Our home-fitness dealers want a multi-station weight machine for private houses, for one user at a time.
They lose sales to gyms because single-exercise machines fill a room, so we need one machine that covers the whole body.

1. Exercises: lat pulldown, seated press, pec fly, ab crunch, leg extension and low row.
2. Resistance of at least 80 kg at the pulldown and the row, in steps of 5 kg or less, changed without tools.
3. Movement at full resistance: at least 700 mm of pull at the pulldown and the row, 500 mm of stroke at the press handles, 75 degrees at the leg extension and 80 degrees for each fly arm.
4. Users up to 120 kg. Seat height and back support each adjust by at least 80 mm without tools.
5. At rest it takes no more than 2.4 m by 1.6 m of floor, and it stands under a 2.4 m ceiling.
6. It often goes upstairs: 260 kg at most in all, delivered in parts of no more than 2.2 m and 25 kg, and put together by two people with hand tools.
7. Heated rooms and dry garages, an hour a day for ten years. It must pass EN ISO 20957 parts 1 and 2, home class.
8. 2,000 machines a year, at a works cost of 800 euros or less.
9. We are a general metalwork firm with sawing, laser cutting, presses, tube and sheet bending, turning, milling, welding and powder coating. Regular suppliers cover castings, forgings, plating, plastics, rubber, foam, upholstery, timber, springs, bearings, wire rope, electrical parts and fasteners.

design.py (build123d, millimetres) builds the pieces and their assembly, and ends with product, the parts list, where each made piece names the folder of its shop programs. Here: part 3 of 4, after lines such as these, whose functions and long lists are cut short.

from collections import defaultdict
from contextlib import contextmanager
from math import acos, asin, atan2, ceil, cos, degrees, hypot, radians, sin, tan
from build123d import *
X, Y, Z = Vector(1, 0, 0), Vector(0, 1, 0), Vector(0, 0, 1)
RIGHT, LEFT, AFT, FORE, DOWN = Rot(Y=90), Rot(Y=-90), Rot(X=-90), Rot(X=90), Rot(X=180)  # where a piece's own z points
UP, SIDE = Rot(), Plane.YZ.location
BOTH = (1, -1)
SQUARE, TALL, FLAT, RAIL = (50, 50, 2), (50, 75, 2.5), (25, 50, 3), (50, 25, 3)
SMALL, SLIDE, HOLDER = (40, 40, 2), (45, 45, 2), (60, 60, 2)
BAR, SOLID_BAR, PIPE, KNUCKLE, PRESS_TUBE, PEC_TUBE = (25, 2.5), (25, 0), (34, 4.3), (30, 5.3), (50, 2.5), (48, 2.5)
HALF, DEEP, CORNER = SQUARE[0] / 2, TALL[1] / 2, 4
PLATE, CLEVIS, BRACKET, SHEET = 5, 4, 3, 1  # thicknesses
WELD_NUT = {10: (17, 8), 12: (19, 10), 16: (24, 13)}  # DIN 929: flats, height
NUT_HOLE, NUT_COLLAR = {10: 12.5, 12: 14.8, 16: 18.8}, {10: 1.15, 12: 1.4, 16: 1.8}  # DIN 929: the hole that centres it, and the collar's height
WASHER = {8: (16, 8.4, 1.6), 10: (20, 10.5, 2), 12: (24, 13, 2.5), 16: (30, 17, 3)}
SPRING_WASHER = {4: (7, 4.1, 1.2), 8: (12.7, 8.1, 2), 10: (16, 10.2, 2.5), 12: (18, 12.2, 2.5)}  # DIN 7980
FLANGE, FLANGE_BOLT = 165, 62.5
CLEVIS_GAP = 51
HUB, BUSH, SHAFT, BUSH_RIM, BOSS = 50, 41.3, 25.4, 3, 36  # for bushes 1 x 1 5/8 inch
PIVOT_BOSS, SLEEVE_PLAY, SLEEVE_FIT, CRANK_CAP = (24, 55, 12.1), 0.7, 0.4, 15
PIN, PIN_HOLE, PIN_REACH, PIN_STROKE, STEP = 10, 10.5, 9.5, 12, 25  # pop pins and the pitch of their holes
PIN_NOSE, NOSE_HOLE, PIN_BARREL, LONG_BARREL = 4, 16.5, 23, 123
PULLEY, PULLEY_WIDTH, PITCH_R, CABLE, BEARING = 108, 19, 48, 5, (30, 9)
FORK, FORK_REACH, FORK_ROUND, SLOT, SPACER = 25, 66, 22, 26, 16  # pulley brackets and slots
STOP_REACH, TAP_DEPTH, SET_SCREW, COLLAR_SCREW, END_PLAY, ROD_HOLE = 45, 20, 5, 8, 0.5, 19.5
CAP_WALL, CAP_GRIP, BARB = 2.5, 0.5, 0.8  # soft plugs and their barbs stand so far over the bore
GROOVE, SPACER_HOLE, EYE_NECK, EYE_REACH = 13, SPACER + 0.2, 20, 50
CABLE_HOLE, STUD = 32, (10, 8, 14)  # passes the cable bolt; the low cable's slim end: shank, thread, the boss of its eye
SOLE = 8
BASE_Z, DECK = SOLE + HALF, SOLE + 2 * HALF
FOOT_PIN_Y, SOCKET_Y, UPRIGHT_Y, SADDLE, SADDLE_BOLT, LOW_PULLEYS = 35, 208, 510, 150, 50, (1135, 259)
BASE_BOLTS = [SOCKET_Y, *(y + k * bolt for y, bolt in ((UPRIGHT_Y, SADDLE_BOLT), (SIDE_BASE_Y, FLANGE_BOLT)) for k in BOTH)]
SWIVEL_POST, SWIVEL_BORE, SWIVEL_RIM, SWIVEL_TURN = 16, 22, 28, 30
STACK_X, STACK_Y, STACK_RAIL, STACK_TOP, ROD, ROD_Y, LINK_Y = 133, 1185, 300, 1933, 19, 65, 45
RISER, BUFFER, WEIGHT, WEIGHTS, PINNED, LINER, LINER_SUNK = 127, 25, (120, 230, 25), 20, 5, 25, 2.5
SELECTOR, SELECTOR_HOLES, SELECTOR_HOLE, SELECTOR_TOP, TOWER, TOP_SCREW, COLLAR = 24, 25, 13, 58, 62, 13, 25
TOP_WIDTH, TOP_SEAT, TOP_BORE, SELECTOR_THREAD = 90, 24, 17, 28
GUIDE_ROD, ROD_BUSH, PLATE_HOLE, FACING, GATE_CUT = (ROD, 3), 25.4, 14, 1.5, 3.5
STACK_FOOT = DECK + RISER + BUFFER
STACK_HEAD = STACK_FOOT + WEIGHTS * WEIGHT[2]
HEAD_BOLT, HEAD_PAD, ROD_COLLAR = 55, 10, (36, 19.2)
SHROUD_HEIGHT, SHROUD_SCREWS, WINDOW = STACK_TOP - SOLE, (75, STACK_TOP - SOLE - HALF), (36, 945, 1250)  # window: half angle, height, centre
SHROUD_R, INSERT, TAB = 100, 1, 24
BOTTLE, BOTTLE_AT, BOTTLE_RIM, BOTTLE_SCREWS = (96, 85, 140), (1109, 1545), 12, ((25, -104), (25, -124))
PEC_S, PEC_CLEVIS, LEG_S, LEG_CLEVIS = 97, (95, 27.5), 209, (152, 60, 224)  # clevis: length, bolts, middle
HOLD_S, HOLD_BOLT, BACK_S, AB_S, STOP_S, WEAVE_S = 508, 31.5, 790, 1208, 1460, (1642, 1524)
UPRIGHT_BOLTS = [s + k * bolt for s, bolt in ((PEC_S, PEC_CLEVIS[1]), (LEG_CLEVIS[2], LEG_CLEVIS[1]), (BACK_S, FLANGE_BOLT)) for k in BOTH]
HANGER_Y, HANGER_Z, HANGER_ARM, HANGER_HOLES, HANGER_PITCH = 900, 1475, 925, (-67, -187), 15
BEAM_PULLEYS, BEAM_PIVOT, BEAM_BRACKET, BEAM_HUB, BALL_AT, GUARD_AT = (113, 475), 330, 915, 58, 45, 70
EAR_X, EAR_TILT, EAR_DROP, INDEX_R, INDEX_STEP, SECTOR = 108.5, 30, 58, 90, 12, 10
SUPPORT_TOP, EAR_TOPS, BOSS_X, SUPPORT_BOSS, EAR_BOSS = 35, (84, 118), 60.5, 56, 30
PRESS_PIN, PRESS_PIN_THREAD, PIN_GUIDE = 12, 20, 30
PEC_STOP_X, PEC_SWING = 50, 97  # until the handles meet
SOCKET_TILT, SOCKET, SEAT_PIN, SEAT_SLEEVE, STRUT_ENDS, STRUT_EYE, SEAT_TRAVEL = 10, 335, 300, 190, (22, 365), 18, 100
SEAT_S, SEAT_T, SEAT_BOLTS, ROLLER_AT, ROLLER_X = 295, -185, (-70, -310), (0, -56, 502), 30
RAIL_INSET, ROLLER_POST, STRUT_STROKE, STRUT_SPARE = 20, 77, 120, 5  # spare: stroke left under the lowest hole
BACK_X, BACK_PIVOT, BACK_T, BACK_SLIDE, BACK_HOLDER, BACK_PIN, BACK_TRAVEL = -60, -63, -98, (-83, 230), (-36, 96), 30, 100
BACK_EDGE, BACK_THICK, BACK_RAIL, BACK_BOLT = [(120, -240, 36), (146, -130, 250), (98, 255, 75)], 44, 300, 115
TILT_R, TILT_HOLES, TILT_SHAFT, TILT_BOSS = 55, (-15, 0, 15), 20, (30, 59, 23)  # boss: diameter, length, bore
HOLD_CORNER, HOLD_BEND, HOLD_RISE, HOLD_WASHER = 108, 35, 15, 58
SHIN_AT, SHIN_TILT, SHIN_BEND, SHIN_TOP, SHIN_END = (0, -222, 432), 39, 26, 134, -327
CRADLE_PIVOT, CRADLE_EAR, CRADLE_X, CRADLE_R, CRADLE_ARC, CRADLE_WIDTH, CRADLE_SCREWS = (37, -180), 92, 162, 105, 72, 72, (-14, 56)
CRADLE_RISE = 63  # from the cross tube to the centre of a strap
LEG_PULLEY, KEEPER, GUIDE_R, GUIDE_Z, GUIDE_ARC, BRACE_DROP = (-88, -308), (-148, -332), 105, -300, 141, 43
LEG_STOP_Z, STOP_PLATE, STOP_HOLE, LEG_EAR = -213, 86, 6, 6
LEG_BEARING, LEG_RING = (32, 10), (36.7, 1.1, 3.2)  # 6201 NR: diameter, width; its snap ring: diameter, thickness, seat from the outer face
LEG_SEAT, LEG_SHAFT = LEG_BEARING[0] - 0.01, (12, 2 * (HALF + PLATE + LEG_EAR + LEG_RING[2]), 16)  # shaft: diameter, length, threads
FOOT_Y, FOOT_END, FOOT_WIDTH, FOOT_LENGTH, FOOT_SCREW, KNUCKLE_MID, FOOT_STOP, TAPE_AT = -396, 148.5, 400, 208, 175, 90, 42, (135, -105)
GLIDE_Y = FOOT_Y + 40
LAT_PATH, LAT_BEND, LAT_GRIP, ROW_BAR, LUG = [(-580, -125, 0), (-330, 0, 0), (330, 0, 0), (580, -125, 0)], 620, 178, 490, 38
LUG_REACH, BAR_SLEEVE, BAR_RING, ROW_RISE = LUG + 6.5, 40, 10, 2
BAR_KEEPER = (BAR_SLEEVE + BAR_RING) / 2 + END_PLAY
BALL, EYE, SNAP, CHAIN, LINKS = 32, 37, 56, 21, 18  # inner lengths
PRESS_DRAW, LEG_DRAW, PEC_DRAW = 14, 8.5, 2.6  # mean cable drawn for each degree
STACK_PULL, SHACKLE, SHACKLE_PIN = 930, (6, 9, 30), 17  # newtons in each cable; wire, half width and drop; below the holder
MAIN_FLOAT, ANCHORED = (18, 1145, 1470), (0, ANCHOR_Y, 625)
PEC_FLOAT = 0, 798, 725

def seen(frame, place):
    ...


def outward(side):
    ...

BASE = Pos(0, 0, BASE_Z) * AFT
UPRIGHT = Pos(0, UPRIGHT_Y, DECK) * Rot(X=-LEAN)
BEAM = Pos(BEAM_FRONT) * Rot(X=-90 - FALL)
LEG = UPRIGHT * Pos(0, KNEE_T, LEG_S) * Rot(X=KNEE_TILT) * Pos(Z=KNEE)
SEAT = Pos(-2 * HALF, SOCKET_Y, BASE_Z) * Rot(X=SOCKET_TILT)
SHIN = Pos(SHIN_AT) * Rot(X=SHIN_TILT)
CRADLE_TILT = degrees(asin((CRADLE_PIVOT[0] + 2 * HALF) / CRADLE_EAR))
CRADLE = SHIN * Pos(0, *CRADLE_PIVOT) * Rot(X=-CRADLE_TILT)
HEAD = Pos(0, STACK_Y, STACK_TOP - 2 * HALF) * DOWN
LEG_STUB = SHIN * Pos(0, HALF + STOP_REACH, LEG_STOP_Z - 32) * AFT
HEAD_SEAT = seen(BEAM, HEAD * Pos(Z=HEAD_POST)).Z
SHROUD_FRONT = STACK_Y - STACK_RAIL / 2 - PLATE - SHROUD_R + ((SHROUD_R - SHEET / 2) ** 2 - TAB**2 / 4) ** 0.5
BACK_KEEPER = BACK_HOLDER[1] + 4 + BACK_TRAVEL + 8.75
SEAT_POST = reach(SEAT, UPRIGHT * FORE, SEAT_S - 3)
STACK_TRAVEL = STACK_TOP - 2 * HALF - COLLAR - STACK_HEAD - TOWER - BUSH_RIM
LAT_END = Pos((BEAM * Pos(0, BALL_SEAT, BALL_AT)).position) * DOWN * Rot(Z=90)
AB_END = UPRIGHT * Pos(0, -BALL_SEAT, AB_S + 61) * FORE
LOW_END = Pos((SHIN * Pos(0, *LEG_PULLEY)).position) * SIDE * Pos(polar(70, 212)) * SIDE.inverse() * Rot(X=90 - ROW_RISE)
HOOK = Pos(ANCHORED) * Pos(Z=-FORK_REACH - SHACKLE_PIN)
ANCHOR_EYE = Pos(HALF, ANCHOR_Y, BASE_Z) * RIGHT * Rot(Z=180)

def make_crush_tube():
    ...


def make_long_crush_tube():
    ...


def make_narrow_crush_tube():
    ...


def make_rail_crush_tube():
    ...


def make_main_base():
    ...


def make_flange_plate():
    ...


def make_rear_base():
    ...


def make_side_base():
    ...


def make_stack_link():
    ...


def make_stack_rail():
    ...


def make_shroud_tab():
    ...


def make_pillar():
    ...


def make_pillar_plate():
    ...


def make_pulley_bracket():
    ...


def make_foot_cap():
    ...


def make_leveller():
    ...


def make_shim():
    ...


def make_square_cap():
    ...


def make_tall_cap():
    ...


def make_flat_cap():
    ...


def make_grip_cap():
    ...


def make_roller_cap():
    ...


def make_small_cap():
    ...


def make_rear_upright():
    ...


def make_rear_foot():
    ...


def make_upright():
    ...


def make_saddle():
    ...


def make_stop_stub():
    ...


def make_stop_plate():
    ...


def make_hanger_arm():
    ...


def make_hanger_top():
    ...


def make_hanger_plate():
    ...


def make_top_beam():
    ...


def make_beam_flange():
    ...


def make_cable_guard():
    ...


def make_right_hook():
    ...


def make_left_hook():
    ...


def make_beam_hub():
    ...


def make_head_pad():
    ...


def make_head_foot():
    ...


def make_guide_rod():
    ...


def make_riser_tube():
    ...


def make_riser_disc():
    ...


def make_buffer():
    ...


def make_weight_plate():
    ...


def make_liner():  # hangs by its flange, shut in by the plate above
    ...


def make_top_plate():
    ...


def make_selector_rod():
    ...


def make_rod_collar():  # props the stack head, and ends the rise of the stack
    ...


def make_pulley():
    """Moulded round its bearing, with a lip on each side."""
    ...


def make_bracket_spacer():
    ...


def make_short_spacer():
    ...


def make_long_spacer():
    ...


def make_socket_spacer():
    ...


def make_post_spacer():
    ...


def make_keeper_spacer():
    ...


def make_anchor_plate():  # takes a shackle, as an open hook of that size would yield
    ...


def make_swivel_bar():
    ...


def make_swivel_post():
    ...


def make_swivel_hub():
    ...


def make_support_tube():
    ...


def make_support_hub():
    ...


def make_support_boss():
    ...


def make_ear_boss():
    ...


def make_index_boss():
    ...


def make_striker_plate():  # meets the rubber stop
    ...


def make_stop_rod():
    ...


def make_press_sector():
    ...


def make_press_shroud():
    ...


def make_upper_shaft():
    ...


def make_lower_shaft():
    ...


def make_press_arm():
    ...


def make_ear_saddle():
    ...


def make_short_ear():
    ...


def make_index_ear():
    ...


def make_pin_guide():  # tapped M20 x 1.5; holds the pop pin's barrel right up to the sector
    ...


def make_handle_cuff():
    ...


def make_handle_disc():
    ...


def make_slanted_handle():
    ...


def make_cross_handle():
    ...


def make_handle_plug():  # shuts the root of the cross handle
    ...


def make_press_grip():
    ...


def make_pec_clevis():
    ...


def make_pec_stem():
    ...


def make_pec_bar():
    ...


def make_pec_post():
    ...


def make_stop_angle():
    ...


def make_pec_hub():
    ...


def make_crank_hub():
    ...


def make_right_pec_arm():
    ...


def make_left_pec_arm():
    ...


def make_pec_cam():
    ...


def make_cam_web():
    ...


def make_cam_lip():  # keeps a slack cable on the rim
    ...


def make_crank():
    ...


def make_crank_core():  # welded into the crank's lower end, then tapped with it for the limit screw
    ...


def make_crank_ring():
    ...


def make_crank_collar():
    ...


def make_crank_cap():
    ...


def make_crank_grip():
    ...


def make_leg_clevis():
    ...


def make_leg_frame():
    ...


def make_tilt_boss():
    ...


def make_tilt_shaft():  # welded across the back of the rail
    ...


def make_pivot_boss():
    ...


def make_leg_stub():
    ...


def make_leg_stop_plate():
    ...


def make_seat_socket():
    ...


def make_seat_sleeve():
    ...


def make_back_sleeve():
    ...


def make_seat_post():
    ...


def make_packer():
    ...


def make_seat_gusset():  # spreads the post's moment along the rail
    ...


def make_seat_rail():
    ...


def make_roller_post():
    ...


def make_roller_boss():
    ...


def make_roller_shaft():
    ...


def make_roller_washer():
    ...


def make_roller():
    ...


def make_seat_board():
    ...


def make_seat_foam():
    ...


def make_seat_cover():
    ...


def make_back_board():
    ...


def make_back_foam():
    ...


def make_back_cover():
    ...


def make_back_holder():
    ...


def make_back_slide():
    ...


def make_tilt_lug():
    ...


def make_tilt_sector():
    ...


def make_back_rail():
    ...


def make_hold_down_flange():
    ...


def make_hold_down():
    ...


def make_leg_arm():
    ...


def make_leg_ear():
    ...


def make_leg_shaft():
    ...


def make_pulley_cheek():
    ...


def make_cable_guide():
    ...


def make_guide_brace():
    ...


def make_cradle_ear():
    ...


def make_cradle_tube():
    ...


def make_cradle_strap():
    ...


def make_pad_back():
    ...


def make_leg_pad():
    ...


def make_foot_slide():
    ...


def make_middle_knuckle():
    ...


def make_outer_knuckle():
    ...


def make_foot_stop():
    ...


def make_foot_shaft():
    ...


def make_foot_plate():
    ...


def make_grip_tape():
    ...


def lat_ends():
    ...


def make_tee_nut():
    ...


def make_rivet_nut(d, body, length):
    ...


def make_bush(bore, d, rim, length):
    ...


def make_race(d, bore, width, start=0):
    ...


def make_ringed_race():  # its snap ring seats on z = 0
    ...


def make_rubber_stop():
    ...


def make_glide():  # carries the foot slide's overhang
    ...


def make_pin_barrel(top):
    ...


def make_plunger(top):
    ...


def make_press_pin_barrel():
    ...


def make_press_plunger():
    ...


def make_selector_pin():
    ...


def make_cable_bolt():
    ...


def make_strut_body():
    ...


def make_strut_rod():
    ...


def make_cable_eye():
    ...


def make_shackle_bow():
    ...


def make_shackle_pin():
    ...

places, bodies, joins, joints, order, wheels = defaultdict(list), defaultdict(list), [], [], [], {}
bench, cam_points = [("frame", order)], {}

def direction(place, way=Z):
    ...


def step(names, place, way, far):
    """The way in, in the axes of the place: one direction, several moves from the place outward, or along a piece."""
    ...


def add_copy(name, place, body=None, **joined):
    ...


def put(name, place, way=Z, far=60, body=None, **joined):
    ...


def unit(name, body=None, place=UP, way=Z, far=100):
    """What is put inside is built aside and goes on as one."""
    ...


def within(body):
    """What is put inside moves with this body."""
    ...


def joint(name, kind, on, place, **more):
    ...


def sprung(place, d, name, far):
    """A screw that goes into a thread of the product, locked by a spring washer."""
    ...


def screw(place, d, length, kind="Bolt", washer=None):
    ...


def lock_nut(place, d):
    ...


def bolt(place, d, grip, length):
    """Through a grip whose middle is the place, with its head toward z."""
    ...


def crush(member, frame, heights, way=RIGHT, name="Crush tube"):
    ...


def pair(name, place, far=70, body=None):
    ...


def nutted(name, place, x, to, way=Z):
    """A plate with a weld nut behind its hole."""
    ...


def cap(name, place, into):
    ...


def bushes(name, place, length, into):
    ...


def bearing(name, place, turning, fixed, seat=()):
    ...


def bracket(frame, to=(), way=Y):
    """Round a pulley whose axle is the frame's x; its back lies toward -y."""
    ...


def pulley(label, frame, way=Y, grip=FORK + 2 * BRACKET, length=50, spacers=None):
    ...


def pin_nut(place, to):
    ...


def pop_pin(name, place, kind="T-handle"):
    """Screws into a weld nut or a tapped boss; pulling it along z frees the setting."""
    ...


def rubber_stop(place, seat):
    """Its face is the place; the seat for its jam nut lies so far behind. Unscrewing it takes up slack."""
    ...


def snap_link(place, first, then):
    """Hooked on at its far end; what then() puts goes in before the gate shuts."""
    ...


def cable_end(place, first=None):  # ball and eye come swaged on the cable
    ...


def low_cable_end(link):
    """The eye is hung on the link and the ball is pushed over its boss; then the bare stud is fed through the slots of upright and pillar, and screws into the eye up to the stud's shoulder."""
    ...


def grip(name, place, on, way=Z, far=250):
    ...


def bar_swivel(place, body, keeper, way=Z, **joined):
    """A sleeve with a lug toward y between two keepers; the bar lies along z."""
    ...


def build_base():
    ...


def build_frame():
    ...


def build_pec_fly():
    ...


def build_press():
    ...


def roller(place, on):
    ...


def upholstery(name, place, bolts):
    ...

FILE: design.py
def build_seat():
    latch = SEAT * Pos(-HALF, 0, SEAT_PIN) * LEFT
    with unit("leg frame", None, UPRIGHT, [-Y * 80, Z * 400]):
        beam = put("Leg frame", UPRIGHT * Pos(Z=LEG_S))
        put("Leg clevis", UPRIGHT * Pos(0, -DEEP, LEG_CLEVIS[2]), Y, weld=beam)
        put("Pivot boss", LEG * LEFT, far=80, weld=beam)
        stub = put("Leg stub", LEG_STUB, -Z, weld=beam)
        nutted("Leg stop plate", SHIN * Pos(0, HALF + STOP_REACH, LEG_STOP_Z - STOP_HOLE) * FORE * Rot(Z=90), STOP_HOLE, stub)
        socket = put("Seat socket", SEAT, -X, weld=beam)
        crush(socket, SEAT, [0])
        pin_nut(latch, socket)
        put("Seat sleeve", SEAT, far=200)
        rubber_stop(SHIN * Pos(0, HALF, LEG_STOP_Z) * FORE, STOP_REACH - PLATE)
    for k in BOTH:
        bolt(UPRIGHT * Pos(Z=LEG_CLEVIS[2] + k * LEG_CLEVIS[1]) * RIGHT, 12, CLEVIS_GAP + 2 * CLEVIS, 85)
    bolt(BASE * Pos(-HALF, 0, SOCKET_Y) * RIGHT, 12, 4 * HALF, 130)
    top, axle = UPRIGHT * Pos(0, SEAT_T, SEAT_S), Pos(ROLLER_AT)
    rear = top * Pos(0, -RAIL_INSET, -RAIL[1] / 2) * FORE
    with unit("seat", "seat", SEAT, Z, 350):
        rail = put("Seat rail", rear)
        crush(rail, rear, [-t - RAIL_INSET for t in SEAT_BOLTS], AFT, "Rail crush tube")
        riser = put("Roller post", axle, -Y, weld=rail)
        put("Roller boss", axle * RIGHT, -X, weld=riser)
        gusset = put("Seat gusset", UPRIGHT * Pos(seen(UPRIGHT, SEAT * Pos(SMALL[0] / 2, 0, SEAT_POST))) * SIDE, -Z, weld=rail)
        put("Seat post", SEAT, -X, weld=gusset)
        cap("Flat cap", rear * DOWN * Rot(Z=90), rail)
        cap("Flat cap", axle * Pos(Z=-ROLLER_POST) * DOWN * Rot(Z=90), riser)
        foot = SEAT * Pos(Z=STRUT_ENDS[0])
        step([add_copy("Gas strut body", foot, "frame"), add_copy("Gas strut rod", foot)], foot, -Z, 300)
        pair("Post spacer", SEAT * Pos(Z=STRUT_ENDS[1]) * FORE, 20)
        bolt(SEAT * Pos(Z=STRUT_ENDS[1]) * FORE, 10, SMALL[0], 60)
        upholstery("Seat", top, SEAT_BOLTS)
    pair("Socket spacer", foot * AFT, 20)
    bolt(foot * AFT, 10, 2 * HALF, 70)
    pin = pop_pin("seat pin", latch)
    with within("seat"):
        spindle = put("Roller shaft", axle * RIGHT, far=300)
        for side in BOTH:
            put("Roller washer", axle * outward(side) * Pos(Z=ROLLER_X), far=220)
            roller(axle * outward(side) * Pos(Z=ROLLER_X), spindle)
    joint("seat", "slide", "frame", SEAT, range=[-STRUT_SPARE, STRUT_STROKE - STRUT_SPARE], after={"seat pin": PIN_STROKE}, holds_by=[pin, "Seat post-1"])

def build_back():
    for side in BOTH:
        root = UPRIGHT * Pos(side * HALF, 0, HOLD_S) * outward(side)
        arm = root * Pos(Z=PLATE) * Rot(Z=-side * (90 + HOLD_RISE))
        end = arm * Pos(Z=HOLD_CORNER) * Rot(X=HOLD_BEND) * Pos(Z=HOLD_WASHER)
        with unit(f"hold-down {side}", None, root):
            spindle = put("Hold-down", arm, weld=put("Hold-down flange", root))
            put("Roller washer", end, far=220, weld=spindle)
            roller(end, spindle)
    for k in BOTH:
        bolt(UPRIGHT * Pos(Z=HOLD_S + k * HOLD_BOLT) * RIGHT, 10, 2 * (HALF + PLATE), 80)
    track = UPRIGHT * Pos(BACK_X, 0, BACK_S) * AFT
    latch, pivot = track * Pos(-HOLDER[0] / 2, 0, BACK_PIN) * LEFT, UPRIGHT * Pos(0, BACK_PIVOT, BACK_S)
    lug = pivot * Pos(X=BACK_X + HALF) * SIDE * Rot(Z=TILT_HOLES[0] - 90)
    shaft_end = pivot * Pos(X=BACK_X - TILT_BOSS[1] / 2 - END_PLAY) * LEFT
    with unit("back holder", way=-X):
        holder = put("Back holder", track)
        put("Flange plate", UPRIGHT * Pos(-HALF, 0, BACK_S) * LEFT, -Z, weld=holder)
        pin_nut(latch, holder)
        put("Back sleeve", track, far=150)
    for k in BOTH:
        bolt(UPRIGHT * Pos(-PLATE / 2, 0, BACK_S + k * FLANGE_BOLT) * RIGHT, 12, 2 * HALF + PLATE, 80)
    with unit("back slide", "back slide", track, -Z, 300):
        slide = put("Back slide", track)
        boss = put("Tilt boss", pivot * Pos(X=BACK_X) * RIGHT, far=80, weld=slide)
        index = lug * Pos(X=TILT_R) * DOWN * Rot(Z=TILT_HOLES[0] - 90)
        pin_nut(index, put("Tilt lug", lug, weld=slide))
        bushes("Tilt bush", pivot * Pos(X=BACK_X) * RIGHT, TILT_BOSS[1], boss)
    with within("back slide"):
        cap("Square cap", track * Pos(Z=BACK_SLIDE[1]) * Rot(Z=90), slide)
        keeper = track * Pos(0, HALF, BACK_KEEPER) * AFT
        put("Rivet nut", keeper, far=20, crimp=slide)
        sprung(keeper, 10, "Button screw M10x16", 20)
        tilt_pin = pop_pin("tilt pin", index, "Long T-handle")  # its handle stands clear of the pad's edge
    pin = pop_pin("back pin", latch)
    with unit("back rest", "back tilt", UPRIGHT, X, 200):
        rail = put("Back rail", UPRIGHT * Pos(0, BACK_T + RAIL[1] / 2, BACK_S))
        crush(rail, UPRIGHT * Pos(0, BACK_T + RAIL[1] / 2, BACK_S), (-BACK_BOLT, BACK_BOLT), AFT, "Rail crush tube")
        spindle = put("Tilt shaft", shaft_end, Y, weld=rail)
        put("Tilt sector", pivot * Pos(X=-HALF - PLATE) * SIDE, -Z, 80, weld=[rail, spindle])
        for end in (UP, DOWN):
            cap("Flat cap", UPRIGHT * Pos(0, BACK_T + RAIL[1] / 2, BACK_S) * end * Pos(Z=BACK_RAIL / 2) * Rot(Z=90), rail)
        upholstery("Back", UPRIGHT * Pos(0, BACK_T, BACK_S) * FORE, (-BACK_BOLT, BACK_BOLT))
    with within("back tilt"):
        screw(shaft_end, 12, 20, washer="Large washer M12")
    joint("back slide", "slide", "frame", track * DOWN, range=[0, BACK_TRAVEL], after={"back pin": PIN_STROKE}, holds_by=[pin, slide])
    joint("back tilt", "hinge", "back slide", pivot * LEFT, range=[0, TILT_HOLES[-1] - TILT_HOLES[0]],
          after={"back pin": PIN_STROKE, "back slide": BACK_TRAVEL, "tilt pin": PIN_STROKE}, holds_by=[tilt_pin, "Tilt sector-1"])


def build_leg_arm():
    shoulder = SHIN * Rot(X=-SHIN_BEND) * Pos(Z=SHIN_TOP)
    reach_down = Pos(LEG.position) * SIDE * Rot(Z=-139)
    hinge = SHIN * Pos(0, *CRADLE_PIVOT) * RIGHT
    guide, fork = SHIN * Pos(0, HALF + GUIDE_R, GUIDE_Z), PIVOT_BOSS[1] / 2 + END_PLAY
    with unit("leg arm", "leg", way={"turn": {"at": tuple(LEG.position), "axis": (-1, 0, 0), "angle": 60}, "from": (0, -1, 0), "travel": 200}):
        arm = put("Leg arm", SHIN)
        put("Pivot boss", hinge * Rot(Z=-90), -X, weld=arm)
        rim = put("Cable guide", guide * SIDE, X, weld=arm)
        put("Guide brace", Pos(guide.position) * Pos(Z=-BRACE_DROP) * AFT, X, weld=[arm, rim])
        for x in (FORK / 2, -FORK / 2 - BRACKET):
            put("Pulley cheek", SHIN * Pos(X=x) * SIDE, -X, weld=arm)
        ears = []
        for side in BOTH:
            packer = put("Packer", reach_down * Pos(97, 0, side * HALF) * Rot(X=90 - 90 * side), weld=arm)
            ears.append(put("Leg ear", reach_down * Rot(X=90 - 90 * side) * Pos(Z=HALF + PLATE), weld=packer))
        for side, seat in zip(BOTH, ears):
            bearing("Leg bearing", LEG * outward(side) * Pos(Z=HALF + PLATE + LEG_EAR), "leg", "frame", seat)
        cap("Square cap", shoulder, arm)
        cap("Square cap", SHIN * Pos(Z=SHIN_END) * DOWN, arm)
        pulley("leg", SHIN * Pos(0, *LEG_PULLEY) * Rot(Z=180))
        put("Keeper spacer", SHIN * Pos(0, *KEEPER) * LEFT, -Y, 40)
        bolt(SHIN * Pos(0, *KEEPER) * LEFT, 10, FORK + 2 * BRACKET, 50)
    put("Leg shaft", LEG * RIGHT, far=90)
    put("Set screw M5", LEG * Pos(Z=LEG_SHAFT[0] / 2 + SET_SCREW))
    cap("Square cap", LEG * Pos(Z=HALF), "Leg frame-1")
    for side in BOTH:
        screw(LEG * outward(side) * Pos(Z=LEG_SHAFT[1] / 2), 8, 16, "Button screw")
    with unit("cradle", "cradle", CRADLE, -Z, 150):
        cross = put("Cradle tube", CRADLE * Pos(Z=-CRADLE_EAR) * outward(1))
        for x in (fork, -fork - PLATE):
            put("Cradle ear", CRADLE * Pos(X=x) * SIDE, Y, weld=cross)
        arcs = [CRADLE * Plane((side * CRADLE_X, 0, CRADLE_RISE - CRADLE_EAR), -Z, -side * Y).location for side in BOTH]
        for arc in arcs:
            put("Cradle strap", arc, Y, weld=cross)
        for arc in arcs:
            screws = [arc * Rot(Z=angle) * Pos(CRADLE_R) * RIGHT for angle in CRADLE_SCREWS]
            with unit(f"leg pad {arcs.index(arc)}", None, arc, -X, 100):
                put("Leg pad", arc, -X, glue=put("Pad back", arc))
            for place in screws:
                screw(place, 8, 16, "Button screw")
    with within("leg"):
        bolt(hinge, 12, 2 * (fork + PLATE) + 0.4, 90)  # a pivot: its lock nut is set snug
    joint("leg", "hinge", "frame", LEG * LEFT, range=[0, 85], holds_by="load")
    joint("cradle", "hinge", "leg", CRADLE * LEFT, range=[0, 180 - 2 * CRADLE_TILT], holds_by="hand")


def build_foot_plate():
    hinge, latch = Pos(0, FOOT_Y, BASE_Z), BASE * Pos(-HALF, 0, FOOT_PIN_Y) * LEFT
    drop = degrees(asin((BASE_Z - KNUCKLE[0] / 2 - PLATE) / FOOT_LENGTH))
    tread = hinge * Rot(X=drop)
    with unit("foot slide", "foot slide", UP, -Y, 200):
        slide = put("Foot slide", BASE)
        put("Middle knuckle", hinge * RIGHT, -Y, weld=slide)
        rest = hinge * Pos(0, 16, (SLIDE[1] + BAR[0]) / 2)
        stop = put("Foot stop", rest * RIGHT, -X, weld=slide)
        for side in BOTH:
            cap("Small cap", rest * outward(side) * Pos(Z=FOOT_STOP), stop)
        glide = BASE * Pos(0, SLIDE[1] / 2, GLIDE_Y) * AFT
        put("Rivet nut", glide, far=20, crimp=slide)
        put("Glide", glide, far=20)
        with unit("foot plate", "foot plate", tread, -Y):
            sole = put("Foot plate", tread * Pos(Z=-KNUCKLE[0] / 2 - PLATE))
            for side in BOTH:
                put("Outer knuckle", tread * outward(side), Y, weld=sole)
            for side in BOTH:
                for z in (0, -PLATE - 1):
                    put("Grip tape", tread * Pos(side * TAPE_AT[0], TAPE_AT[1], z - KNUCKLE[0] / 2), -Z if z else Z, glue=sole)
        put("Foot shaft", tread * RIGHT, far=420, body="foot plate")
        for side in BOTH:
            put("Set screw M5", tread * Pos(side * FOOT_SCREW, 0, ROD / 2 + SET_SCREW), far=15, body="foot plate")
    put("Washer M16", latch * Pos(Z=WELD_NUT[16][1]), far=10)
    pin = pop_pin("foot pin", latch * Pos(Z=WASHER[16][2]))
    joint("foot slide", "slide", "frame", hinge * FORE, range=[-50, 50], after={"foot pin": PIN_STROKE}, holds_by=[pin, slide], comes_out=True)
    joint("foot plate", "hinge", "foot slide", hinge * LEFT, range=[0, 120], after={"chain": 25}, holds_by="hand")


def build_stack():
    column = Pos(STACK_X, STACK_Y, 0)
    rods = [column * Pos(Y=k * ROD_Y) for k in BOTH]
    for rod in rods:
        put("Guide rod", rod)
    for rod in rods:
        with unit(f"riser {rods.index(rod)}", far=STACK_TOP):
            spool = put("Riser tube", rod * Pos(Z=DECK))
            put("Riser disc", rod * Pos(Z=DECK), -Z, weld=spool)
            put("Riser disc", rod * Pos(Z=DECK + RISER - PLATE), weld=spool)
        put("Buffer", rod * Pos(Z=DECK + RISER), far=STACK_TOP)
    for k in range(WEIGHTS):
        z = STACK_FOOT + k * WEIGHT[2]
        with unit(f"weight {k + 1}", "stack" if k >= WEIGHTS - PINNED else "frame", far=STACK_TOP):
            iron = put("Weight plate", column * Pos(Z=z))
            for rod in rods:
                put("Liner", rod * Pos(Z=z + WEIGHT[2] - LINER_SUNK), rests=iron)
    head = column * Pos(Z=STACK_HEAD)
    with unit("top plate", "stack", far=STACK_TOP):
        iron = put("Top plate", head)
        for rod in rods:
            put("Rod bush", rod * Pos(Z=STACK_HEAD + TOWER), press=iron)
        put("Selector rod", head, -Z, 80)
        sprung(head * Pos(TOP_SEAT, 0, TOP_SCREW) * RIGHT, 10, "Socket screw M10x55", 80)
        put("Nut M12", head * Pos(Z=SELECTOR_TOP), far=10)
        put("Cable bolt", head * Pos(Z=SELECTOR_TOP))
    selector = head * Pos(WEIGHT[0] / 2 - 3, 0, (0.5 - PINNED) * WEIGHT[2]) * RIGHT
    put("Selector pin", selector, far=120, body="selector pin")
    for rod in rods:
        put("Rod collar", rod * Pos(Z=STACK_TOP - 2 * HALF - COLLAR / 2) * Rot(Z=180), far=80)
        put("Set screw M8", rod * Pos(-ROD / 2 - COLLAR_SCREW, 0, STACK_TOP - 2 * HALF - COLLAR / 2) * LEFT, far=15)
    level, seat = Pos(0, STACK_Y, STACK_TOP - HALF), BEAM * Pos(0, -DEEP - HEAD_PAD, HEAD_SEAT) * FORE * Rot(Z=90)
    crown = Pos(STACK_X - PITCH_R, STACK_Y, STACK_TOP + FORK_REACH) * outward(-1)
    with unit("stack head"):
        post = put("Head post", HEAD, -Z, weld=put("Head foot", seat))
        arm = put("Head arm", level * outward(1), Y, weld=post)
        rail = put("Stack rail", level * Pos(X=STACK_X) * FORE, X, weld=arm)
        for end in (AFT, FORE):
            nutted("Shroud tab", Pos(STACK_X, STACK_Y, STACK_TOP - 2 * HALF) * end * Pos(Z=STACK_RAIL / 2) * Rot(Z=90 if end is FORE else -90), HALF, rail)
        bracket(crown, arm)
        cap("Square cap", level * Pos(X=-HALF) * LEFT, arm)
        pulley("head", crown)
    for k in BOTH:
        screw(seat * Pos(k * HEAD_BOLT, 0, PLATE), 10, 20)
    joint("stack", "slide", "frame", head, range=[0, STACK_TRAVEL], holds_by="load")
    joint("selector pin", "slide", "stack", selector, range=[0, 110], comes_out=True)  # a magnet in its head keeps it in


def build_pulleys():
    for label, z in zip(("front", "middle"), BEAM_PULLEYS):
        pulley(label, BEAM * Pos(Z=z), Y if label == "front" else -Y, 2 * HALF, 70, "Short spacer")
    pulley("beam", BEAM * Pos(0, DEEP + FORK_REACH, BEAM_BRACKET))
    pulley("lower weave", UPRIGHT * Pos(Z=WEAVE_S[1]), [Z * 60, -Y * 100], 2 * HALF, 70, "Short spacer")
    pulley("upper weave", UPRIGHT * Pos(Z=WEAVE_S[0]), Y, 2 * HALF, 70, "Short spacer")
    pulley("ab", UPRIGHT * Pos(Z=AB_S), Y, 2 * HALF, 70, "Short spacer")
    top = Pos(0, HANGER_Y, HANGER_Z - PLATE)
    with unit("hanger", way=-Z):
        lid = put("Hanger top", top * Rot(Z=90))
        put("Weld bolt M12x80", top * DOWN, far=90, weld=lid)
        for x in (FORK / 2, -FORK / 2 - BRACKET):
            put("Hanger plate", top * Pos(X=x) * SIDE, -Y, weld=lid)
    lock_nut(top * Pos(Z=PLATE + 2 * HALF), 12)
    pulley("upper hanger", top * Pos(Z=HANGER_HOLES[0] - HANGER_PITCH))
    pulley("lower hanger", top * Pos(Z=HANGER_HOLES[1] - 3 * HANGER_PITCH))
    swivels = {"right swivel": SWIVEL_TURN, "left swivel": SWIVEL_TURN}
    for name, at, turns, fall, after in (("main float", MAIN_FLOAT, (-25, 0), STACK_TRAVEL / 2, {}), ("pec float", PEC_FLOAT, (0, -90), PEC_DRAW * PEC_SWING, swivels)):
        upper, lower = Pos(at) * Rot(Z=turns[0]) * FORE, Pos(at) * Pos(Z=-2 * FORK_REACH) * Rot(Z=turns[1]) * AFT
        with unit(name, name, way=X):
            bracket(lower, bracket(upper))
            pulley(f"upper {name}", upper)
            pulley(f"lower {name}", lower)
        joint(name, "slide", "frame", upper * Pos(Z=PITCH_R) * Rot(X=90), range=[0, fall], after=after, slack=True)
    back = Pos(ANCHORED) * Pos(Z=-FORK_REACH)
    with unit("anchored", "anchored", way=-X):
        put("Anchor plate", back * Pos(X=-BRACKET / 2) * SIDE, -Y, weld=bracket(Pos(ANCHORED) * FORE))
        put("Shackle bow", HOOK, -Z)
        put("Shackle pin", HOOK * LEFT, far=40)
        pulley("anchored", Pos(ANCHORED) * FORE)
    joint("anchored", "ball", "frame", HOOK * Pos(Z=-SHACKLE[2]), range=[-5, 5], slack=True)  # held by the short cable


def build_guards():
    front = Pos(STACK_X, SHROUD_FRONT, SOLE + SHROUD_HEIGHT / 2)
    cup = Pos(STACK_X + SHROUD_R + SHEET / 2, *BOTTLE_AT) * Rot(Y=1)
    with unit("front shroud", way=[-Y * 150, X * 40, -Y * 60, X * 100]):  # round the weights, the swivels and the shroud tabs
        put("Shroud insert", front * Pos(0, SHROUD_R, WINDOW[2] - SHROUD_HEIGHT / 2) * Rot(Z=-90), -X, glue=put("Front shroud", front))
        put("Bottle holder", cup, X)
        for y, z in BOTTLE_SCREWS:
            hole = Pos(STACK_X + SHROUD_R, BOTTLE_AT[0] + y, BOTTLE_AT[1] + z)
            put("Pan screw M4x10", hole * Pos(X=SHEET / 2 + CAP_WALL) * RIGHT, far=15)
            put("Lock nut M4", hole * Pos(X=-SHEET / 2) * LEFT, far=10)
    put("Rear shroud", Pos(STACK_X, 2 * STACK_Y - SHROUD_FRONT, SOLE + SHROUD_HEIGHT / 2) * DOWN, [Z * -60, -Y * 120])
    for z in SHROUD_SCREWS:
        for end in (FORE, AFT):
            screw(Pos(STACK_X, STACK_Y, SOLE + z) * end * Pos(Z=STACK_Y - SHROUD_FRONT + SHEET / 2), 10, 20, "Button screw", "Square washer M10")


def chain(link):
    for k in reversed(range(LINKS)):
        link = put("Chain link", LOW_END * Pos(Z=EYE + SNAP + k * CHAIN) * Rot(Z=90 + 90 * k), {"in_place": "threaded"}, linked=link)


def build_bars():
    swivel = LAT_END * Pos(Z=EYE + SNAP + LUG_REACH) * Rot(Z=90) * outward(1) * Rot(Z=180)
    bar = Pos(swivel.position) * FORE
    with unit("lat bar", "lat bar", way=-Z):
        spine = put("Lat bar", bar)
        sleeve, lug = bar_swivel(swivel, "lat", "Lat collar", {"along": spine})
        for side in BOTH:
            put("Set screw M5", swivel * Pos(0, BAR[0] / 2 + SET_SCREW, side * BAR_KEEPER) * AFT, far=10)
        for turn, end in zip((UP, Rot(Y=180)), lat_ends()):
            put("Lat grip", bar * turn, {"along": spine}, glue=spine)
            cap("Grip cap", bar * end, spine)
        with within("lat"):
            cable_end(LAT_END, lug)
            put("Lat pad", swivel, -Y, glue=sleeve)
    joint("lat", "slide", "frame", LAT_END, range=[0, STACK_TRAVEL], after={"press pin": PIN_STROKE, "press setting": -2 * INDEX_STEP}, slack=True)
    joint("lat bar", "hinge", "lat", swivel)
    with unit("ab end", "ab", way=-Y):
        cable_end(AB_END)
    joint("ab", "slide", "frame", AB_END, range=[0, STACK_TRAVEL], slack=True)
    last = LOW_END * Pos(Z=EYE + SNAP + LINKS * CHAIN) * Rot(Z=90)
    swivel = Pos((last * Pos(Z=SNAP + LUG_REACH)).position) * Rot(X=-ROW_RISE) * RIGHT
    with unit("row bar", "row bar", way=-Y):
        spine = put("Row bar", swivel)
        sleeve, lug = bar_swivel(swivel, "chain", "Bar ring", weld=spine)
        for end in (UP, DOWN):
            grip("Row grip", swivel * end * Pos(Z=ROW_BAR / 2), spine)
        with within("chain"):
            snap_link(last, lug, chain)
            snap_link(LOW_END * Pos(Z=EYE), f"Chain link-{LINKS}", low_cable_end)
    joint("row", "slide", "leg", LOW_END, range=[0, STACK_TRAVEL], slack=True)
    # The chain and bar lie on the foot plate, or hang from the cable's eye
    joint("chain", "hinge", "row", LOW_END * Pos(Z=EYE + 3) * LEFT, slack=True)
    joint("row bar", "hinge", "chain", swivel)


def cable(start, wraps, end):
    """From places on the first bodies, round each pulley (1: right-handed about its axle), to places on the last."""
    rims = [[(body, frame * Pos())] for body, frame in (wheels[label] for label in wraps)]
    for _ in range(3):
        for k, (label, sense) in enumerate(wraps.items()):
            body, frame = wheels[label]
            before, after = (seen(frame, place) for _, place in (([start] + rims)[k][-1], (rims + [end])[k + 1][0]))
            on, off = (degrees(atan2(p.Z, p.Y) + way * sense * acos(PITCH_R / hypot(p.Y, p.Z))) for p, way in ((before, 1), (after, -1)))
            wrap = (sense * (off - on) + 30) % 360 - 30
            count = ceil(max(wrap, 0) / 60)
            rims[k] = [(body, frame * Rot(X=on + sense * wrap * n / max(count, 1)) * Pos(Y=PITCH_R) * Rot(X=90 - 90 * sense)) for n in range(count + 1)]
    return [[body, tuple(place.position), direction(place, -Z)] for body, place in reversed([*start, *sum(rims, []), *end])]

def route_cables():
    # Coated 7 x 19 rope with swaged ends, laid in as the pulleys go on: the lat cable bolt first, the low cable stud first.
    bolt_eye = Pos(STACK_X, STACK_Y, STACK_HEAD + SELECTOR_TOP + 55) * DOWN
    ends = {body: [(body, place * DOWN * Pos(Z=10))] for body, place in (("lat", LAT_END), ("ab", AB_END), ("row", LOW_END))}
    ends["lat"].append(("frame", LAT_END * DOWN * Pos(Z=BALL)))
    backward = lambda points: [(body, place * DOWN) for body, place in reversed(points)]
    cables = [
        cable(ends["lat"], {"front": -1, "middle": -1, "upper press": -1, "upper weave": -1, "lower press": -1, "lower weave": -1,
                            "upper hanger": 1, "beam": -1, "upper main float": 1, "head": -1}, [("stack", bolt_eye)]),
        cable(ends["ab"], {"ab": -1, "upper pec float": 1, "lower hanger": -1, "anchored": 1, "lower main float": -1,
                           "rear base": -1, "front base": -1, "leg": 1}, backward(ends["row"])),
        cable(cam_points[1], {"right": 1, "lower pec float": 1, "left": 1}, backward(cam_points[-1])),
        cable([("anchored", HOOK * Pos(Z=-SHACKLE[2]) * DOWN)], {}, [("frame", ANCHOR_EYE * Pos(EYE_REACH, 0, 4.5) * LEFT)]),
    ]
    return [{"d": CABLE + (points is cables[-1]), "finish": "black rubber", "through": points} for points in cables]  # the short one carries two strands


STANDARDS = {"Bolt": "ISO4017", "Washer": "ISO7089", "Nut": "ISO4032", "Lock nut": "ISO10511", "Button screw": "ISO7380", "Socket screw": "ISO4762", "Pan screw": "ISO7045"}
STEEL, STRONG_STEEL = "mild steel S235", "structural steel S355"


def thread(male, d, start, end):
    return [{"male": male, "d": d, "pitch": {4: 0.7, 8: 1.25, 10: 1.5, 12: 1.75, 16: 2, 20: 1.5}[d], "from": [0, 0, start], "to": [0, 0, end]}]


POP_PINS = {
    **{kind: (f"{kind} pop pin M16, 10 mm, spring inside", "steel C45", thread(True, 16, WELD_NUT[16][1], -PIN_NOSE)) for kind in ("T-handle", "Long T-handle")},
    "Ball-head": ("Ball-head pop pin M20 x 1.5, 12 mm hardened pin, spring inside", "steel C45", thread(True, PRESS_PIN_THREAD, 0, -EAR_BOSS)),
}
BOUGHT = {
    **{f"Set screw M{d}": {"bought": f"ISO4026 M{d}x{d}"} for d in (SET_SCREW, COLLAR_SCREW)},
    **{f"Spring washer M{d}": {"bought": f"spring washer DIN 7980 for M{d}", "finish": "zinc steel"} for d in SPRING_WASHER},
    **{f"Weld nut M{d}": {"bought": f"hexagon weld nut DIN 929 M{d}", "material": STEEL, "finish": "steel", "threads": thread(False, d, -NUT_COLLAR[d], high)} for d, (_, high) in WELD_NUT.items()},
    "Large washer M12": {"bought": "large washer ISO 7093, 13 x 37 x 3", "finish": "zinc steel"},
    "Square washer M10": {"bought": "square washer DIN 436, 11 x 30 x 3", "finish": "zinc steel"},
    "Tee nut": {"bought": "tee nut M8 x 11", "finish": "zinc steel", "threads": thread(False, 8, -11, 1.5)},
    "Rivet nut": {"bought": "flush rivet nut M10", "finish": "zinc steel", "threads": thread(False, 10, -15, 0)},
    "Small rivet nut": {"bought": "flush rivet nut M4", "finish": "zinc steel", "threads": thread(False, 4, -8, 0)},
    "Bush": {"bought": "oil-filled bronze flange bush 1 x 1 5/8 x 5/8 inch", "material": "sintered bronze", "finish": "bronze"},
    "Rod bush": {"bought": "oil-filled bronze flange bush 3/4 x 1 x 1 inch", "material": "sintered bronze", "finish": "bronze"},
    "Swivel bush": {"bought": "oil-filled bronze flange bush 16 x 22 x 16", "material": "sintered bronze", "finish": "bronze"},
    "Tilt bush": {"bought": "wrapped bronze bush ISO 3547, 20 x 23 x 20", "material": "phosphor bronze", "finish": "bronze"},
    **{f"Pulley bearing {part} ring": {"bought": "BEARING 6200"} for part in ("outer", "inner")},
    **{f"Leg bearing {part} ring": {"bought": "ball bearing 6201-2RS NR with snap ring, 12 x 32 x 10", "finish": "steel"} for part in ("outer", "inner")},
    **{f"{kind} pin barrel": {"bought": name, "finish": "chrome", "threads": threads} for kind, (name, _, threads) in POP_PINS.items()},
    **{f"{kind} plunger": {"bought": name, "material": steel, "finish": "black plastic"} for kind, (name, steel, _) in POP_PINS.items()},
    **{f"Gas strut {part}": {"bought": f"gas spring 8/18, stroke {STRUT_STROKE}, 80 N", "finish": "black paint"} for part in ("body", "rod")},
    "Rubber stop": {"bought": "rubber buffer 38 x 25 with stud M10 x 40", "finish": "black rubber", "threads": thread(True, 10, -25, -65)},
    "Glide": {"bought": "nylon glide 30 with stud M10 x 15", "finish": "black plastic", "grams": 20, "threads": thread(True, 10, 0, -15)},
    "Weld bolt M12x80": {"bought": "projection weld bolt M12 x 80, plain", "material": STEEL, "finish": "steel", "threads": thread(True, 12, 0, -80)},
    "Selector pin": {"bought": "magnetic weight stack pin 11 x 105", "material": "steel C45", "finish": "chrome"},
    "Cable bolt": {"bought": "cable end bolt M12", "finish": "zinc steel", "threads": thread(True, 12, 20, -25)},
    "Cable eye": {"bought": "swaged flat cable eye for M10", "finish": "zinc steel"},
    **{f"Shackle {part}": {"bought": "D shackle 6 mm, working load 250 kg", "material": "stainless steel 316", "finish": "steel"} for part in ("bow", "pin")},
    "Ball stop": {"bought": "swaged cable eye with 32 mm stop ball", "finish": "black plastic", "grams": 45},
    "Cable stud": {"bought": "swaged cable stud M8, 10 mm shank", "finish": "zinc steel", "threads": thread(True, STUD[1], 0, 1.5 * STUD[1])},
    "Slip-on ball": {"bought": "nylon cable stop ball 32, push fit on 10", "material": "PA6", "finish": "black plastic"},
    "Screw-on eye": {"bought": "forged cable eye M8 with locking patch", "finish": "zinc steel", "threads": thread(False, STUD[1], 0, 2 * STUD[1])},
    **{f"Snap {part}": {"bought": "snap link 7 x 70 with spring gate", "finish": "zinc steel"} for part in ("link", "gate")},
    "Chain link": {"bought": "welded chain, 5 mm, one link", "finish": "zinc steel"},
}
PAINT = "#b4b7bb paint"
MADE = [  # material, finish, pieces; all others are steel in the frame's powder coat
    (STEEL, "chrome", "Guide rod, Foot slide, Middle knuckle, Foot stop, Back slide, Tilt boss, Tilt lug, Crank collar, Crank cap, Bar sleeve, Bar ring, Lat collar, Bar lug"),
    (STRONG_STEEL, "chrome", "Lat bar, Row bar"),
    (STRONG_STEEL, PAINT, "Top beam, Upright, Press arm, Index ear, Short ear, Right pec arm, Left pec arm, Pec post, Crank, Hold-down, Seat post, Seat rail, Tilt shaft"),
    (STEEL, "zinc steel", "Selector rod, Rod collar, Roller shaft"),
    (STEEL, "zinc steel", "Bracket spacer, Short spacer, Long spacer, Socket spacer, Post spacer, Keeper spacer"),
    ("steel C45", "zinc steel", "Upper shaft, Lower shaft, Leg shaft, Foot shaft"),
    (STEEL, "black paint", "Pad back"),
    ("steel DC01", "#8c9096 paint", "Front shroud, Rear shroud, Press shroud"),
    ("cast iron", "black paint", "Weight plate, Top plate"),
    ("PP", "black plastic", "Bottle holder"),
    ("TPE", "black plastic", "Square cap, Tall cap, Flat cap, Grip cap, Roller cap, Small cap"),
    ("PA6-GF30", "black plastic", "Pulley"),
    ("acetal (POM)", "black plastic", "Liner, Seat sleeve, Back sleeve"),
    ("PET", "#c9ccd0 plastic", "Shroud insert"),
    ("rubber", "black rubber", "Foot cap, Leveller, Shim, Buffer, Grip tape, Handle plug"),  # the tape is gritted and self-adhesive
    ("foam", "black rubber", "Press grip, Crank grip, Row grip, Lat grip, Lat pad, Roller, Leg pad, Seat foam, Back foam"),
    ("plywood", "plywood", "Seat board, Back board"),
    ("fabric", "black plastic", "Seat cover, Back cover"),  # vinyl on a knitted back
]


def piece_entry(name):
    kind, _, size = name.rpartition(" ")
    if name in BOUGHT or kind in STANDARDS:
        return BOUGHT.get(name) or {"bought": f"{STANDARDS[kind]} {size}"}
    material, finish = next((row[:2] for row in MADE if name in row[2].split(", ")), (STEEL, PAINT))
    return {"folder": name.lower().replace(" ", "_").replace("-", "_"), "material": material, "finish": finish}


def show(seconds, lat=0, press=0, pec=0, leg=0, row=0):
    """Each station draws cable; the floats take half of what passes them, and the stack rises by all of it."""
    low = row + LEG_DRAW * leg + 2 * PEC_DRAW * pec
    move = {"lat": lat, "press": press, "right pec": pec, "left pec": pec, "leg": leg, "row": row, "chain": -leg,
            "pec float": PEC_DRAW * pec, "main float": low / 2, "stack": lat + PRESS_DRAW * press + low, "right swivel": SWIVEL_TURN, "left swivel": SWIVEL_TURN}
    return {"move": move, "seconds": seconds}


def copies(name, piece):
    return [piece.moved(place) for place in places[name]]


if __name__ == "__main__":
    for build in (build_base, build_frame, build_pec_fly, build_press, build_seat, build_back, build_leg_arm, build_foot_plate, build_pulleys, build_stack, build_guards, build_bars):
        build()
    assembly = Compound(children=[
        *copies("Main base", make_main_base()),  # Main base
        *copies("Crush tube", make_crush_tube()),  # Crush tube
        *copies("Narrow crush tube", make_narrow_crush_tube()),  # Narrow crush tube
        *copies("Flange plate", make_flange_plate()),  # Flange plate
        *copies("Pulley bracket", make_pulley_bracket()),  # Pulley bracket
        *copies("Pillar", make_pillar()),  # Pillar
        *copies("Pillar plate", make_pillar_plate()),  # Pillar plate
        *copies("Stack link", make_stack_link()),  # Stack link
        *copies("Stack rail", make_stack_rail()),  # Stack rail
        *copies("Shroud tab", make_shroud_tab()),  # Shroud tab
        *copies("Square cap", make_square_cap()),  # Square cap
        *copies("Shim", make_shim()),  # Shim
        *copies("Leveller", make_leveller()),  # Leveller
        *copies("Rear base", make_rear_base()),  # Rear base
        *copies("Foot cap", make_foot_cap()),  # Foot cap
        *copies("Rear upright", make_rear_upright()),  # Rear upright
        *copies("Rear foot", make_rear_foot()),  # Rear foot
        *copies("Side base", make_side_base()),  # Side base
        *copies("Cable eye", make_cable_eye()),  # Cable eye
        *copies("Pulley bearing outer ring", make_race(BEARING[0], 16.6, BEARING[1])),  # Pulley bearing outer ring
        *copies("Pulley bearing inner ring", make_race(16.4, 10, BEARING[1])),  # Pulley bearing inner ring
        *copies("Pulley", make_pulley()),  # Pulley
        *copies("Bracket spacer", make_bracket_spacer()),  # Bracket spacer
        *copies("Upright", make_upright()),  # Upright
        *copies("Saddle", make_saddle()),  # Saddle
        *copies("Stop stub", make_stop_stub()),  # Stop stub
        *copies("Stop plate", make_stop_plate()),  # Stop plate
        *copies("Hanger arm", make_hanger_arm()),  # Hanger arm
        *copies("Rubber stop", make_rubber_stop()),  # Rubber stop
        *copies("Top beam", make_top_beam()),  # Top beam
        *copies("Beam flange", make_beam_flange()),  # Beam flange
        *copies("Long crush tube", make_long_crush_tube()),  # Long crush tube
        *copies("Beam hub", make_beam_hub()),  # Beam hub
        *copies("Cable guard", make_cable_guard()),  # Cable guard
        *copies("Right hook", make_right_hook()),  # Right hook
        *copies("Left hook", make_left_hook()),  # Left hook
        *copies("Head pad", make_head_pad()),  # Head pad
        *copies("Bush", make_bush(SHAFT + 0.05, BUSH, HUB - 2, 13)),  # Bush
        *copies("Tall cap", make_tall_cap()),  # Tall cap
        *copies("Pec clevis", make_pec_clevis()),  # Pec clevis
        *copies("Pec stem", make_pec_stem()),  # Pec stem
        *copies("Pec bar", make_pec_bar()),  # Pec bar
        *copies("Stop angle", make_stop_angle()),  # Stop angle
        *copies("Pec post", make_pec_post()),  # Pec post
        *copies("Right pec arm", make_right_pec_arm()),  # Right pec arm
        *copies("Pec hub", make_pec_hub()),  # Pec hub
        *copies("Crank hub", make_crank_hub()),  # Crank hub
        *copies("Pec cam", make_pec_cam()),  # Pec cam
        *copies("Cam web", make_cam_web()),  # Cam web
        *copies("Cam lip", make_cam_lip()),  # Cam lip
        *copies("Crank", make_crank()),  # Crank
        *copies("Crank ring", make_crank_ring()),  # Crank ring
        *copies("Crank core", make_crank_core()),  # Crank core
        *copies("Crank grip", make_crank_grip()),  # Crank grip
        *copies("Crank cap", make_crank_cap()),  # Crank cap
        *copies("Crank collar", make_crank_collar()),  # Crank collar
        *copies("Small cap", make_small_cap()),  # Small cap
        *copies("Left pec arm", make_left_pec_arm()),  # Left pec arm
        *copies("Swivel bar", make_swivel_bar()),  # Swivel bar
        *copies("Swivel post", make_swivel_post()),  # Swivel post
        *copies("Flat cap", make_flat_cap()),  # Flat cap
        *copies("Swivel hub", make_swivel_hub()),  # Swivel hub
        *copies("Swivel bush", make_bush(SWIVEL_POST + 0.05, SWIVEL_BORE, SWIVEL_RIM, 13)),  # Swivel bush
        *copies("Support hub", make_support_hub()),  # Support hub
        *copies("Support tube", make_support_tube()),  # Support tube
        *copies("Stop rod", make_stop_rod()),  # Stop rod
        *copies("Striker plate", make_striker_plate()),  # Striker plate
        *copies("Press sector", make_press_sector()),  # Press sector
        *copies("Support boss", make_support_boss()),  # Support boss
        *copies("Upper shaft", make_upper_shaft()),  # Upper shaft
        *copies("Long spacer", make_long_spacer()),  # Long spacer
        *copies("Small rivet nut", make_rivet_nut(4, 6, 8)),  # Small rivet nut
        *copies("Press shroud", make_press_shroud()),  # Press shroud
        *copies("Press arm", make_press_arm()),  # Press arm
        *copies("Ear saddle", make_ear_saddle()),  # Ear saddle
        *copies("Short ear", make_short_ear()),  # Short ear
        *copies("Ear boss", make_ear_boss()),  # Ear boss
        *copies("Index ear", make_index_ear()),  # Index ear
        *copies("Index boss", make_index_boss()),  # Index boss
        *copies("Pin guide", make_pin_guide()),  # Pin guide
        *copies("Rivet nut", make_rivet_nut(10, 13, 15)),  # Rivet nut
        *copies("Handle disc", make_handle_disc()),  # Handle disc
        *copies("Handle cuff", make_handle_cuff()),  # Handle cuff
        *copies("Slanted handle", make_slanted_handle()),  # Slanted handle
        *copies("Cross handle", make_cross_handle()),  # Cross handle
        *copies("Handle plug", make_handle_plug()),  # Handle plug
        *copies("Press grip", make_press_grip()),  # Press grip
        *copies("Grip cap", make_grip_cap()),  # Grip cap
        *copies("Lower shaft", make_lower_shaft()),  # Lower shaft
        *copies("Ball-head pin barrel", make_press_pin_barrel()),  # Ball-head pin barrel
        *copies("Ball-head plunger", make_press_plunger()),  # Ball-head plunger
        *copies("Leg frame", make_leg_frame()),  # Leg frame
        *copies("Leg clevis", make_leg_clevis()),  # Leg clevis
        *copies("Pivot boss", make_pivot_boss()),  # Pivot boss
        *copies("Leg stub", make_leg_stub()),  # Leg stub
        *copies("Leg stop plate", make_leg_stop_plate()),  # Leg stop plate
        *copies("Seat socket", make_seat_socket()),  # Seat socket
        *copies("Seat sleeve", make_seat_sleeve()),  # Seat sleeve
        *copies("Seat rail", make_seat_rail()),  # Seat rail
        *copies("Rail crush tube", make_rail_crush_tube()),  # Rail crush tube
        *copies("Roller post", make_roller_post()),  # Roller post
        *copies("Roller boss", make_roller_boss()),  # Roller boss
        *copies("Packer", make_packer()),  # Packer
        *copies("Seat gusset", make_seat_gusset()),  # Seat gusset
        *copies("Seat post", make_seat_post()),  # Seat post
        *copies("Gas strut body", make_strut_body()),  # Gas strut body
        *copies("Gas strut rod", make_strut_rod()),  # Gas strut rod
        *copies("Post spacer", make_post_spacer()),  # Post spacer
        *copies("Seat board", make_seat_board()),  # Seat board
        *copies("Tee nut", make_tee_nut()),  # Tee nut
        *copies("Seat foam", make_seat_foam()),  # Seat foam
        *copies("Seat cover", make_seat_cover()),  # Seat cover
        *copies("Socket spacer", make_socket_spacer()),  # Socket spacer
        *copies("T-handle pin barrel", make_pin_barrel(PIN_BARREL)),  # T-handle pin barrel
        *copies("T-handle plunger", make_plunger(PIN_BARREL)),  # T-handle plunger
        *copies("Roller shaft", make_roller_shaft()),  # Roller shaft
        *copies("Roller washer", make_roller_washer()),  # Roller washer
        *copies("Roller", make_roller()),  # Roller
        *copies("Roller cap", make_roller_cap()),  # Roller cap
        *copies("Hold-down flange", make_hold_down_flange()),  # Hold-down flange
        *copies("Hold-down", make_hold_down()),  # Hold-down
        *copies("Back holder", make_back_holder()),  # Back holder
        *copies("Back sleeve", make_back_sleeve()),  # Back sleeve
        *copies("Back slide", make_back_slide()),  # Back slide
        *copies("Tilt boss", make_tilt_boss()),  # Tilt boss
        *copies("Tilt lug", make_tilt_lug()),  # Tilt lug
        *copies("Tilt bush", make_race(TILT_BOSS[2] + 0.04, TILT_SHAFT + 0.02, 20, -20)),  # Tilt bush
        *copies("Long T-handle pin barrel", make_pin_barrel(LONG_BARREL)),  # Long T-handle pin barrel
        *copies("Long T-handle plunger", make_plunger(LONG_BARREL)),  # Long T-handle plunger
        *copies("Tilt shaft", make_tilt_shaft()),  # Tilt shaft
        *copies("Back rail", make_back_rail()),  # Back rail
        *copies("Tilt sector", make_tilt_sector()),  # Tilt sector
        *copies("Back board", make_back_board()),  # Back board
        *copies("Back foam", make_back_foam()),  # Back foam
        *copies("Back cover", make_back_cover()),  # Back cover
        *copies("Leg arm", make_leg_arm()),  # Leg arm
        *copies("Cable guide", make_cable_guide()),  # Cable guide
        *copies("Guide brace", make_guide_brace()),  # Guide brace
        *copies("Pulley cheek", make_pulley_cheek()),  # Pulley cheek
        *copies("Leg ear", make_leg_ear()),  # Leg ear
        *copies("Leg bearing outer ring", make_ringed_race()),  # Leg bearing outer ring
        *copies("Leg bearing inner ring", make_race(18.4, LEG_SHAFT[0], LEG_BEARING[1], LEG_RING[2] - LEG_BEARING[1])),  # Leg bearing inner ring
        *copies("Keeper spacer", make_keeper_spacer()),  # Keeper spacer
        *copies("Leg shaft", make_leg_shaft()),  # Leg shaft
        *copies("Cradle tube", make_cradle_tube()),  # Cradle tube
        *copies("Cradle ear", make_cradle_ear()),  # Cradle ear
        *copies("Cradle strap", make_cradle_strap()),  # Cradle strap
        *copies("Pad back", make_pad_back()),  # Pad back
        *copies("Leg pad", make_leg_pad()),  # Leg pad
        *copies("Foot slide", make_foot_slide()),  # Foot slide
        *copies("Middle knuckle", make_middle_knuckle()),  # Middle knuckle
        *copies("Foot stop", make_foot_stop()),  # Foot stop
        *copies("Glide", make_glide()),  # Glide
        *copies("Foot plate", make_foot_plate()),  # Foot plate
        *copies("Outer knuckle", make_outer_knuckle()),  # Outer knuckle
        *copies("Grip tape", make_grip_tape()),  # Grip tape
        *copies("Foot shaft", make_foot_shaft()),  # Foot shaft

        *copies("Short spacer", make_short_spacer()),  # Short spacer
        *copies("Hanger top", make_hanger_top()),  # Hanger top
        *copies("Hanger plate", make_hanger_plate()),  # Hanger plate
        *copies("Anchor plate", make_anchor_plate()),  # Anchor plate
        *copies("Shackle bow", make_shackle_bow()),  # Shackle bow
        *copies("Shackle pin", make_shackle_pin()),  # Shackle pin
        *copies("Guide rod", make_guide_rod()),  # Guide rod
        *copies("Riser tube", make_riser_tube()),  # Riser tube
        *copies("Riser disc", make_riser_disc()),  # Riser disc
        *copies("Buffer", make_buffer()),  # Buffer
        *copies("Weight plate", make_weight_plate()),  # Weight plate
        *copies("Liner", make_liner()),  # Liner
        *copies("Top plate", make_top_plate()),  # Top plate
        *copies("Rod bush", make_bush(ROD + 0.1, ROD_BUSH, 32, 22.4)),  # Rod bush
        *copies("Selector rod", make_selector_rod()),  # Selector rod
        *copies("Cable bolt", make_cable_bolt()),  # Cable bolt
        *copies("Selector pin", make_selector_pin()),  # Selector pin
        *copies("Rod collar", make_rod_collar()),  # Rod collar
        *copies("Head foot", make_head_foot()),  # Head foot
